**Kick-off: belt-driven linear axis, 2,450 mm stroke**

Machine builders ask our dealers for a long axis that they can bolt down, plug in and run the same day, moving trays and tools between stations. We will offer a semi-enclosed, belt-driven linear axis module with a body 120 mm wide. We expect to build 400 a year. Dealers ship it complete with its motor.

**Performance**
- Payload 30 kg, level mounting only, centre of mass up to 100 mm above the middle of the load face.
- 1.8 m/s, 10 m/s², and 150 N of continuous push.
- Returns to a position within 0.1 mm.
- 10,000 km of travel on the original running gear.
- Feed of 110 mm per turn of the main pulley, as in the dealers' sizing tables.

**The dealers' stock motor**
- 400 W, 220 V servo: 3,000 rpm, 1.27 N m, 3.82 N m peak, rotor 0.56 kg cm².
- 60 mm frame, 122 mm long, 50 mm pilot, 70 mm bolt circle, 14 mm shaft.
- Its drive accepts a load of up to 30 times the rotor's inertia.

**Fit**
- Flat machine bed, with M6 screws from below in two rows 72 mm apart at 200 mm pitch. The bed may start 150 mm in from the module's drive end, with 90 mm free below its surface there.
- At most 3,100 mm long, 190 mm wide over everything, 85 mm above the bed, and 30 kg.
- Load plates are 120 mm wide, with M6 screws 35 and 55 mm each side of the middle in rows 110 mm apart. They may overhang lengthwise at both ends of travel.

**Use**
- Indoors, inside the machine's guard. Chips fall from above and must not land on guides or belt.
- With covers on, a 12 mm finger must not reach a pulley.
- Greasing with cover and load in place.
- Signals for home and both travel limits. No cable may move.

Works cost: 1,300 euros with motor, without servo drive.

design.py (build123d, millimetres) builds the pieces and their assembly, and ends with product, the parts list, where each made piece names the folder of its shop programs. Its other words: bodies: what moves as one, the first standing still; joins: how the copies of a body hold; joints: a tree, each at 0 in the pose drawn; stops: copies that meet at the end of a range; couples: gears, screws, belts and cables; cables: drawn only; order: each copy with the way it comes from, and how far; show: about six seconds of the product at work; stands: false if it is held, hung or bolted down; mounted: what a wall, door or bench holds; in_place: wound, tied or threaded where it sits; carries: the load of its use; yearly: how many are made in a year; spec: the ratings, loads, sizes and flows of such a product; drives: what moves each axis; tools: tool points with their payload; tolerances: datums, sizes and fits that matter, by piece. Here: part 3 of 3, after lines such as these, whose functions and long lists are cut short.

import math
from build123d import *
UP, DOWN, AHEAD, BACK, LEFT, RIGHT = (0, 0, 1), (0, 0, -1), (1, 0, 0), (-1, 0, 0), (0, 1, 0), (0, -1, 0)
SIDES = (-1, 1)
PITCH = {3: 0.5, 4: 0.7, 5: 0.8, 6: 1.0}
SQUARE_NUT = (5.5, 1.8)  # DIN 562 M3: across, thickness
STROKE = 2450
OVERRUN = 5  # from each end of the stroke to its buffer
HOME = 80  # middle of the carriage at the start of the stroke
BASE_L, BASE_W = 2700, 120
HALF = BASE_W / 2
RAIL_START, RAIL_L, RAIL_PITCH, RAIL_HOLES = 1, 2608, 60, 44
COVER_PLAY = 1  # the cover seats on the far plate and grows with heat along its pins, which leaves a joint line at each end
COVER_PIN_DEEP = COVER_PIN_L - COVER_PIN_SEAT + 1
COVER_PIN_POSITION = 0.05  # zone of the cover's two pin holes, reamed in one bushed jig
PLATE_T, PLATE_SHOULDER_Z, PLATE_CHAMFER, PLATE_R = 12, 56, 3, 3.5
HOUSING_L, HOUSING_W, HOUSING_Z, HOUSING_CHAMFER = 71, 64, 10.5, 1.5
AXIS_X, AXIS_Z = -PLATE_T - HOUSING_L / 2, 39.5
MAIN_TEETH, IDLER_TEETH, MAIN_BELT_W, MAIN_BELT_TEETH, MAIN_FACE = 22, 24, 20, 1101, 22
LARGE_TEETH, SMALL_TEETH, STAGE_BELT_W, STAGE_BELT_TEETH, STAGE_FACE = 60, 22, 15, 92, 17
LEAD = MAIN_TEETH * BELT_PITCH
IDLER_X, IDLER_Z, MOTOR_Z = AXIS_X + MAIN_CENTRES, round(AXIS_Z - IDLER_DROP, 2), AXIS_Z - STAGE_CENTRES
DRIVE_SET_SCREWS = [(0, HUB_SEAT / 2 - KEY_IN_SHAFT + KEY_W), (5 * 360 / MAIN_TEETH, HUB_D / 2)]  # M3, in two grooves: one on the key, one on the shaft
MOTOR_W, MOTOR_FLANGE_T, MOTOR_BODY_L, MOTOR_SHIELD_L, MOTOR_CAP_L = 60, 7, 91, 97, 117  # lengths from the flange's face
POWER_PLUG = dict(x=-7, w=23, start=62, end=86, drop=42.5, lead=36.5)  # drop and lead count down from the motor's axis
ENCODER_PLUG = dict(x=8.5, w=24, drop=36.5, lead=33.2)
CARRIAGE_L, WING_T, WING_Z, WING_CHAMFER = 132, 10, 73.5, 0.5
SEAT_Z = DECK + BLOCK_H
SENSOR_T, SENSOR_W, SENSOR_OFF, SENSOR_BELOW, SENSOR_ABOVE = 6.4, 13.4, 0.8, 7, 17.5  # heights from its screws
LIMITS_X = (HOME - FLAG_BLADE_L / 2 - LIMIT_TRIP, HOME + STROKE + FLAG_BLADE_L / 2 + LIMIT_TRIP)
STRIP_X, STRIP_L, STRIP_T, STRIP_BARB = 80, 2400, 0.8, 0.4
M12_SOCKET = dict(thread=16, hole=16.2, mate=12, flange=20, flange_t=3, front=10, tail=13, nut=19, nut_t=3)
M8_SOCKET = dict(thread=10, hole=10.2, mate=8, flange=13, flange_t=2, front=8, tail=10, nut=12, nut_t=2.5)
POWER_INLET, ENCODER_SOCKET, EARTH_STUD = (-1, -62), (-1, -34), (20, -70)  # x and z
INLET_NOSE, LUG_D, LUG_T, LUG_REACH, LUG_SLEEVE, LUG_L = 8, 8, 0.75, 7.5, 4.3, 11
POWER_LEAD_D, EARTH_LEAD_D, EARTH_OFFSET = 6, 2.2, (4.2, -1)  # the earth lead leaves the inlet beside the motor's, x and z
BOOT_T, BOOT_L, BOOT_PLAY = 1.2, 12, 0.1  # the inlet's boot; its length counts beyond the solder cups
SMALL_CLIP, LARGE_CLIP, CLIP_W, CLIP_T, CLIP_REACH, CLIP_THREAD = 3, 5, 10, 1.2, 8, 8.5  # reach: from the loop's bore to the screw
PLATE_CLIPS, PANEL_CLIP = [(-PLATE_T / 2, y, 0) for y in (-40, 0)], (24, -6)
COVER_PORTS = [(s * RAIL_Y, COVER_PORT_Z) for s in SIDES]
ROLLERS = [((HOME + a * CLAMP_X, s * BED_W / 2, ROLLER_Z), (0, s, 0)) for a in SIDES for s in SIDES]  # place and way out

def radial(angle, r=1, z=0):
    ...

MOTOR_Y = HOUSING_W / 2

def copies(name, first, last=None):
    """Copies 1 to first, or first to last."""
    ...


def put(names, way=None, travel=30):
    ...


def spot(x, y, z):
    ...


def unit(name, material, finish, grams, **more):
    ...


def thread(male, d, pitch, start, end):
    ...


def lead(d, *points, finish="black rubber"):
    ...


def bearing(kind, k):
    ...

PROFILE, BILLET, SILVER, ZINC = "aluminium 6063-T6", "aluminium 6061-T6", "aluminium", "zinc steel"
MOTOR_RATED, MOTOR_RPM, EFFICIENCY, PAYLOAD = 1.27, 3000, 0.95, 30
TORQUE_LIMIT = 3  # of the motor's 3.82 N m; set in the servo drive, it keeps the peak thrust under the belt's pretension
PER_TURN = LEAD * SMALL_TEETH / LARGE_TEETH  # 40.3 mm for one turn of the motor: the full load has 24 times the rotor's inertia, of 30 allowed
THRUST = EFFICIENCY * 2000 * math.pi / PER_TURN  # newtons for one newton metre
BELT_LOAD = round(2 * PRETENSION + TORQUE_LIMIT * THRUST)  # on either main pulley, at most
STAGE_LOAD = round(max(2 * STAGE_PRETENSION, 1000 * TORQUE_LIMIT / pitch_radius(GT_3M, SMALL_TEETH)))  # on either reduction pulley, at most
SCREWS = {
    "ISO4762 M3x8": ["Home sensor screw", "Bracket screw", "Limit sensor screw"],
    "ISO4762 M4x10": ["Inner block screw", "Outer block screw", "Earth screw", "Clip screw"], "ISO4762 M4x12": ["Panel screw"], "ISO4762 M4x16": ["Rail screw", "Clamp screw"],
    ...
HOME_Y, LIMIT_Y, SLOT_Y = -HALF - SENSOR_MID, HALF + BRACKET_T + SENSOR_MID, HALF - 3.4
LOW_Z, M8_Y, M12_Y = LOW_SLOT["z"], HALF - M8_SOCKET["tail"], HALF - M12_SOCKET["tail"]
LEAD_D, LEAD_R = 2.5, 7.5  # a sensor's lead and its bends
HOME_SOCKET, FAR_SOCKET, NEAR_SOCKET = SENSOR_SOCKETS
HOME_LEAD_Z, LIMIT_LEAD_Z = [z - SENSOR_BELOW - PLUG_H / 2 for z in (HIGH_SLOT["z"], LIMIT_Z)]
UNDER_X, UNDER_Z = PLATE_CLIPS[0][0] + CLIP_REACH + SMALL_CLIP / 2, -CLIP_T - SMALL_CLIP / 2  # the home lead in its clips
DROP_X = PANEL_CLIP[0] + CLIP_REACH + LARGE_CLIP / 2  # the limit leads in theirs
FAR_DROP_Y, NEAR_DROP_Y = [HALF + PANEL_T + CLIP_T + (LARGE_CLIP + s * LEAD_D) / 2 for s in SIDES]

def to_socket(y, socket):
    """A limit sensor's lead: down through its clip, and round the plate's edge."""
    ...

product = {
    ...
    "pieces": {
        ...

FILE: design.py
        "Large socket nut": unit("panel nut M16x1.5", "brass, nickel plated", "nickel", 3, threads=[thread(False, 16, 1.5, (0, 0, 0), (0, 0, M12_SOCKET["nut_t"]))]),
        "Small socket nut": unit("panel nut M10x0.75", "brass, nickel plated", "nickel", 1, threads=[thread(False, 10, 0.75, (0, 0, 0), (0, 0, M8_SOCKET["nut_t"]))]),
        "Sensor slot nut": unit("square nut DIN 562 M3", "steel", ZINC, 0.3, threads=[thread(False, 3, PITCH[3], (0, 0, 0), (0, 0, SQUARE_NUT[1]))]),
        "Spring washer": unit("spring lock washer M4, DIN 127 B, 4.1 x 7.6 x 0.9", "spring steel", ZINC, 0.2),  # drawn pressed flat
        "Earth lug": unit("crimp ring terminal M4, 0.5-1.5 mm2, angled 90 degrees", "copper, tinned", "tin", 0.6),
        "Slot strip": unit(f"rubber cover strip for a 4.5 mm slot, {STRIP_L} long", "rubber EPDM", "black rubber", 29),
        "Drive key": unit("parallel key DIN6885 A 5 x 5 x 20, steel C45", "steel C45", "bright steel", 3.7),
        "Large pulley key": unit("parallel key DIN6885 A 5 x 5 x 12, steel C45", "steel C45", "bright steel", 2.1),
        "Housing circlip": unit("bore circlip DIN 472 32 x 1.2, groove 33.7 x 1.3", "spring steel", "blackened spring steel", 2.3, flexible=True),
        "Idler shaft circlip": unit("shaft circlip DIN 471 12 x 1, groove 11.5 x 1.1", "spring steel", "blackened spring steel", 0.5, flexible=True),
        **{name: {"bought": size} for size, names in SCREWS.items() for name in names},
    },
    "bodies": {
        "frame": [],
        "carriage": ["Carriage-1", "Home flag-1", "Limit flag-1", *copies("Guide block", 4), *copies("Grease nipple", 4), *copies("Inner block screw", 8), *copies("Outer block screw", 8),
                     *copies("Belt clamp", 2), *copies("Clamp screw", 8), *copies("Roller stud", 4), *copies("Flag screw", 4)],
        "drive shaft": ["Drive shaft-1", "Drive key-1", "Drive pulley-1", "Key set screw-1", "Shaft set screw-1", "Spacer sleeve-1", "Large pulley key-1", "Large pulley-1",
                        "End washer-1", "Shaft end screw-1", "Drive bearing inner ring-1", "Floating bearing inner ring-1"],
        "idler": ["Idler pulley-1", *copies("Idler bearing outer ring", 2)],
        "rotor": ["Motor rotor-1", "Motor pulley-1", *copies("Motor set screw", 2)],
        **{f"roller {k}": [name] for k, name in enumerate(copies("Cover roller", 4), 1)},
    },
    "joins": [
        # The dowels are m6 in H7 holes, drawn size to size
        *[[pin, "Base-1", "press"] for pin in copies("End dowel", 4) + copies("Idler dowel", 2)],
        *[[pin, "Drive housing-1", "press"] for pin in copies("Housing dowel", 2) + copies("Motor plate dowel", 2)],
        *[[pin, "Drive end plate-1", "press"] for pin in copies("Cover pin", 2)],
        ["Bearing cap-1", "Drive housing-1", "press"],
        ["Slot strip-1", "Base-1", "snap"],
        ["Inlet boot-1", "Power inlet-1", "glue"],
        ["Joint strip-1", "Drive end plate-1", "glue"],
        *[[f"Buffer-{k}", f"Buffer screw-{k}", "glue"] for k in (1, 2)],  # bonded by their maker
        *[[f"{kind} bearing inner ring-1", "Drive shaft-1", "press"] for kind in ("Drive", "Floating")],
        *[[name, "Idler pulley-1", "press"] for name in copies("Idler bearing outer ring", 2)],
    ],
    "joints": [
        {"name": "travel", "type": "slide", "on": "frame", "moves": "carriage", "at": spot(HOME, 0, SEAT_Z), "axis": [1, 0, 0], "range": [-OVERRUN, STROKE + OVERRUN]},
        {"name": "drive shaft", "type": "hinge", "on": "frame", "moves": "drive shaft", "at": spot(AXIS_X, 0, AXIS_Z), "axis": [0, 1, 0]},
        {"name": "idler", "type": "hinge", "on": "frame", "moves": "idler", "at": spot(IDLER_X, 0, IDLER_Z), "axis": [0, 1, 0]},
        {"name": "rotor", "type": "hinge", "on": "frame", "moves": "rotor", "at": spot(AXIS_X, MOTOR_Y, MOTOR_Z), "axis": [0, 1, 0]},
        *[{"name": f"roller {k}", "type": "hinge", "on": "carriage", "moves": f"roller {k}", "at": spot(*p), "axis": [0, 1, 0]} for k, (p, _) in enumerate(ROLLERS, 1)],
    ],
    # Each buffer gives 7 mm and takes 18 J at 6 kN: the full load from 1 m/s, which puts 5.3 kN on the end plate's upper screws (M5, 9 kN to yield).
    # Homing and jogging run at 200 mm/s, from which a limit sensor stops the axis short of its buffer. From full speed it needs 157 mm:
    # the servo drive keeps that distance to each end by the absolute encoder, which loses no reference with the power off.
    "stops": [{"joint": "travel", "at": -OVERRUN, "between": ["Carriage-1", "Buffer-1"]}, {"joint": "travel", "at": STROKE + OVERRUN, "between": ["Carriage-1", "Buffer-2"]}],
    "couples": [
        {"follows": "drive shaft", "drive": "travel", "ratio": 360 / LEAD, "between": ["Drive pulley-1", "Carriage-1"], "belt": "Main belt-1"},
        {"follows": "idler", "drive": "drive shaft", "ratio": MAIN_TEETH / IDLER_TEETH, "between": ["Idler pulley-1", "Drive pulley-1"], "belt": "Main belt-1"},
        {"follows": "rotor", "drive": "drive shaft", "ratio": LARGE_TEETH / SMALL_TEETH, "between": ["Motor pulley-1", "Large pulley-1"], "belt": "Reduction belt-1"},
    ],
    "drives": [{"joint": "travel", "by": ["Motor stator-1", "Motor rotor-1"], "rated": round(MOTOR_RATED * THRUST), "peak": round(TORQUE_LIMIT * THRUST), "speed": round(PER_TURN * MOTOR_RPM / 60), "brake": False}],
    "tools": [{"on": "Carriage-1", "at": spot(HOME, 0, WING_Z), "payload_kg": PAYLOAD}],

    # The servo drive stands in a cabinet of its own, with a 50 W braking resistor; its current limit guards the motor against overload.
    # Stop button, category 1 (SS1): the drive brakes at its torque limit, in 0.16 s and 157 mm from full speed with the full load, and a safety
    # relay opens its safe torque-off input after 0.3 s. On a fault or loss of power the drive's dynamic brake relay drops and shorts U, V and W.
    # The axis lies level, so the module has no holding brake; nor has it a board or fan.
    # Motor: 220 V AC from the servo drive, behind the cabinet's 6 A breaker; 2.8 A rated, 8.5 A peak; power inlet (12 A), lead 1 (U, V, W and earth,
    # 0.75 mm2), motor plug. Lead 6 takes the inlet's earth to the stud on the connector plate.
    # Encoder: 5 V DC from the servo drive, 0.15 A, and its back-up cell; encoder socket, lead 2 (three shielded pairs: supply, cell and serial data), rear cap.
    # Sensors: 24 V DC from the cabinet, fused at 1 A, 35 mA each; one three-core lead and one M8 socket each: lead 3 to the home input,
    # leads 4 and 5 to the two limit inputs. They conduct while lit, so a broken lead stops the axis.
    # The connector plate is wired on the bench. Its leads are laid from outside into the lower slots and plugged into motor and sensors; beyond x = 40 none hangs under the base.
    "cables": [
        lead(POWER_LEAD_D, ((AXIS_X + POWER_PLUG["x"], MOTOR_Y - POWER_PLUG["start"] + 5, MOTOR_Z - POWER_PLUG["lead"]), LEFT), ((-27, 4, -71), (1, 0.3, 0.08)),
             *[((POWER_INLET[0], y, POWER_INLET[1]), LEFT) for y in (M12_Y - BOOT_L, M12_Y)]),
        lead(5, ((AXIS_X + ENCODER_PLUG["x"], MOTOR_Y - MOTOR_SHIELD_L, MOTOR_Z - ENCODER_PLUG["lead"]), LEFT), ((AXIS_X + ENCODER_PLUG["x"], -42, -69), LEFT),
             ((-14, -10, -66), (1, 0.8, 0.35)), ((ENCODER_SOCKET[0], M12_Y, ENCODER_SOCKET[1]), LEFT)),
        lead(LEAD_D, ((HOME - SENSOR_T / 2, HOME_Y, HOME_LEAD_Z), BACK), *[((x, -HALF + 1, LOW_Z), BACK) for x in (HOME - 35, 25)],
             ((9, -HALF - 3, 4.5), (-1, 0, -1)), ((UNDER_X, -HALF + 5, UNDER_Z), LEFT),
             *[((UNDER_X, y + s * CLIP_W / 2, UNDER_Z), LEFT) for _, y, _ in PLATE_CLIPS for s in SIDES], ((HOME_SOCKET[0], M8_Y, HOME_SOCKET[1]), LEFT)),
        lead(LEAD_D, ((LIMITS_X[0] - SENSOR_T / 2, LIMIT_Y, LIMIT_LEAD_Z), BACK), *to_socket(NEAR_DROP_Y, NEAR_SOCKET)),
        lead(LEAD_D, ((LIMITS_X[1] - SENSOR_T / 2, LIMIT_Y, LIMIT_LEAD_Z), BACK), ((LIMITS_X[1] - 35, HALF + 2, LOW_Z), (-1, -0.4, 0)),
             *[((x, SLOT_Y, LOW_Z), BACK) for x in (STRIP_X + STRIP_L + 10, STRIP_X - 10)], ((DROP_X + 12, HALF + 2.5, LOW_Z - 0.5), (-1, 0.35, -0.15)), *to_socket(FAR_DROP_Y, FAR_SOCKET)),
        lead(EARTH_LEAD_D, *[((POWER_INLET[0] + EARTH_OFFSET[0], y, POWER_INLET[1] + EARTH_OFFSET[1]), RIGHT) for y in (M12_Y, M12_Y - BOOT_L)],
             ((15.5, M12_Y - 2 * BOOT_L, -67), (1, 0, -0.25)), ((EARTH_STUD[0] + LUG_REACH, HALF - LUG_L, EARTH_STUD[1]), LEFT), finish="yellow plastic"),
    ],
    "order": [
        put("Base-1"),
        put(["Sensor slot nut-2", "Sensor slot nut-4"], BACK, 100),
        put(["Sensor slot nut-1", "Sensor slot nut-3"], BACK, 100),
        put("Sensor slot nut-5", AHEAD, 170),
        put("Sensor slot nut-6", AHEAD, 170),
        put(copies("End dowel", 2), BACK, 15),
        {"group": "drive end plate", "steps": [put("Drive end plate-1"), put(["Buffer-1", "Buffer screw-1"], AHEAD, 15)]},
        put("@drive end plate", BACK, 40),
        put(copies("End screw", 4), BACK),
        # Each bearing is pressed on by its inner ring, with the shaft's other end on the anvil; the outer rings slide into the housing
        {"group": "keyed shaft", "steps": [put("Drive shaft-1"), put(bearing("Drive", 1), LEFT, 50), put("Drive key-1", AHEAD, 10)]},
        {"group": "drive head", "steps": [
            put("Drive housing-1"), put(copies("Housing dowel", 2), AHEAD, 15), put(copies("Motor plate dowel", 2), LEFT, 15),
            put("Drive pulley-1", AHEAD, 60), put("@keyed shaft", LEFT, 60), put("Housing circlip-1", LEFT, 45), put(bearing("Floating", 1), RIGHT, 25),
            put("Key set screw-1", AHEAD), put("Shaft set screw-1", (radial(DRIVE_SET_SCREWS[1][0])[0], 0, -radial(DRIVE_SET_SCREWS[1][0])[1])), put("Bearing cap-1", RIGHT, 15)]},
        put("@drive head", BACK),
        put(copies("Housing screw", 4), AHEAD, 25),
        put("Rail-2", UP, 40),
        put(copies("Rail screw", RAIL_HOLES + 1, 2 * RAIL_HOLES), UP),
        put("Rail-1", UP, 40),
        put(copies("Rail screw", RAIL_HOLES), UP),
        *[{"group": f"block {k}", "steps": [put(f"Guide block-{k}"), put(f"Grease nipple-{k}", BACK if k < 3 else AHEAD, 10)]} for k in range(1, 5)],
        *[put(f"@block {k}", AHEAD, BASE_L) for k in range(1, 5)],
        {"group": "idler", "steps": [
            put("Idler pulley-1"), put(bearing("Idler", 1), RIGHT, 15), put(bearing("Idler", 2), LEFT, 15), put("Idler shaft-1", LEFT, 45),
            put("Idler shaft circlip-1", RIGHT, 20), put("Idler shaft circlip-2", LEFT, 20)]},
        {"group": "tensioner", "steps": [put("Idler block-1"), put("@idler", BACK, 65), put(copies("Tension locknut", 2), BACK, 45), put(copies("Tension screw", 2), AHEAD, 60)]},
        put(copies("Idler dowel", 2), UP, 15),
        put("@tensioner", UP, 40),
        put(copies("Idler screw", 4), UP),
        put("Carriage-1", UP, 45),
        put(copies("Inner block screw", 8) + copies("Outer block screw", 8), UP, 35),
        # The belt is pushed round the drive pulley, laid round the open idler, and its ends are laid into the bed, where they stay in view;
        # the tension screws are slack until the clamps are on
        {"put": ["Main belt-1"], "in_place": "threaded"},
        *[{"group": f"clamp {k}", "steps": [put(f"Belt clamp-{k}"), *[put([f"Roller stud-{n}", f"Cover roller-{n}"], ROLLERS[n - 1][1], 10) for n in (2 * k - 1, 2 * k)]]} for k in (1, 2)],
        *[put(f"@clamp {k}", UP, 20) for k in (1, 2)],
        put(copies("Clamp screw", 8), UP),
        put("Idler guard-1", BACK, 15),
        put(copies("Guard screw", 2), BACK, 20),
        put(["Buffer-2", "Buffer screw-2"], BACK, 15),
        put("Motor plate-1", LEFT, 40),
        put(copies("Motor plate screw", 4), LEFT),
        put("Spacer sleeve-1", LEFT, 45),
        put("Large pulley key-1", AHEAD, 10),
        put("Large pulley-1", LEFT),
        put("End washer-1", LEFT, 10),
        put("Shaft end screw-1", LEFT),
        {"group": "motor", "steps": [
            put(["Motor stator-1", "Motor rotor-1", "Motor encoder-1", "Motor power plug-1"]), put("Motor pulley-1", LEFT),
            put("Motor set screw-1", DOWN, 15), put("Motor set screw-2", BACK, 15)]},
        put("@motor", RIGHT, 40),
        put(copies("Motor nut", 4), LEFT),
        put(copies("Motor screw", 4), RIGHT, 125),
        {"put": ["Reduction belt-1"], "in_place": "wound"},  # slipped over the large pulley; then the motor is pulled down to the belt's pretension and its screws get 2.5 N m
        put(copies("Cover pin", 2), AHEAD, 15),
        # In service the far plate comes off and the cover is drawn out lengthwise, with the axis on its bed and the load on the wings
        {"put": ["Top cover-1"], "path": [[COVER_PIN_DEEP, 0, 0], [0, 0, 30]]},
        put("Joint strip-1", UP, 10),
        put(copies("End dowel", 3, 4), AHEAD, 15),
        put("Far end plate-1", AHEAD),
        put(copies("End screw", 5, 8), AHEAD),
        put(copies("Cover screw", 2), AHEAD),
        put("Transmission cover-1", LEFT, 45),
        put(copies("Case screw", 2), BACK, 10),
        put(copies("Case screw", 3, 4), AHEAD, 10),
        put("Home sensor-1", RIGHT, 20),
        put(copies("Home sensor screw", 2), RIGHT, 15),
        put(copies("Sensor bracket", 2), LEFT, 10),
        put(copies("Bracket screw", 4), LEFT, 15),
        put(copies("Limit sensor", 2), LEFT, 20),
        put(copies("Limit sensor washer", 4), LEFT, 15),
        put(copies("Limit sensor screw", 4), LEFT, 15),
        put("Home flag-1", UP),
        put("Limit flag-1", UP, 45),
        put(copies("Flag screw", 2), RIGHT, 10),
        put(copies("Flag screw", 3, 4), LEFT, 10),
        {"group": "connectors", "steps": [
            put("Connector plate-1"), put(["Power inlet-1", "Encoder socket-1", *copies("Sensor socket", 3)], RIGHT, 25),
            put(copies("Large socket nut", 2) + copies("Small socket nut", 3), LEFT, 20),
            put("Inlet boot-1", RIGHT, 15),  # slid on and shrunk on the bench, over its two leads
            put("Earth lug-1", RIGHT, 10), put("Spring washer-3", RIGHT, 15), put("Earth screw-1", RIGHT, 20), put("Earth nut-1", LEFT, 10)]},
        put("@connectors", LEFT),
        put(copies("Spring washer", 2), LEFT, 10),
        put(copies("Panel screw", 2), LEFT, 15),
        put(copies("Sensor plug", 3), DOWN, 10),
        put(copies("Small clip", 2), DOWN, 10),
        put(copies("Clip screw", 2), DOWN, 15),
        put("Large clip-1", LEFT, 10),
        put("Clip screw-3", LEFT, 15),
        put("Clip nut-1", RIGHT, 10),
        put("Slot strip-1", LEFT, 10),
    ],
    "show": [{"move": {"travel": STROKE}, "seconds": 2.2}, {"move": {"travel": 800}, "seconds": 1.4}, {"move": {"travel": 1500}, "seconds": 0.9}, {"move": {"travel": 0}, "seconds": 1.5}],
    "carries": [{"on": ["Carriage-1"], "newtons": round(PAYLOAD * 9.81)}],
    # It is screwed to a flat bed, from x = 40 to the far end; motor, case and connector plate overhang.
    # The side slots are open to a finger, so it runs inside the guard of the machine that it serves.
    "stands": False,
    "mounted": ["Base-1"],
    "tolerances": {"Top cover": {"features": [{"at": [COVER_PLAY + COVER_PIN_DEEP / 2, y, z], "position": COVER_PIN_POSITION} for y, z in COVER_PORTS]}},
    "spec": {
        "size": [BASE_L + 2 * PLATE_T + HOUSING_L, None, None],
        "grams": 26000,
        "volts": 220,
        "watts": 400,
        "loads": [
            {"on": "Drive pulley-1", "newtons": BELT_LOAD, "way": list(AHEAD)},
            {"on": "Idler pulley-1", "newtons": BELT_LOAD, "way": list(BACK)},
            {"on": "Motor pulley-1", "newtons": STAGE_LOAD, "way": list(UP)},
            {"on": "Large pulley-1", "newtons": STAGE_LOAD, "way": list(DOWN)},
            {"joint": "drive shaft", "newton_metres": round(TORQUE_LIMIT * LARGE_TEETH / SMALL_TEETH, 1)},
        ],
    },
}
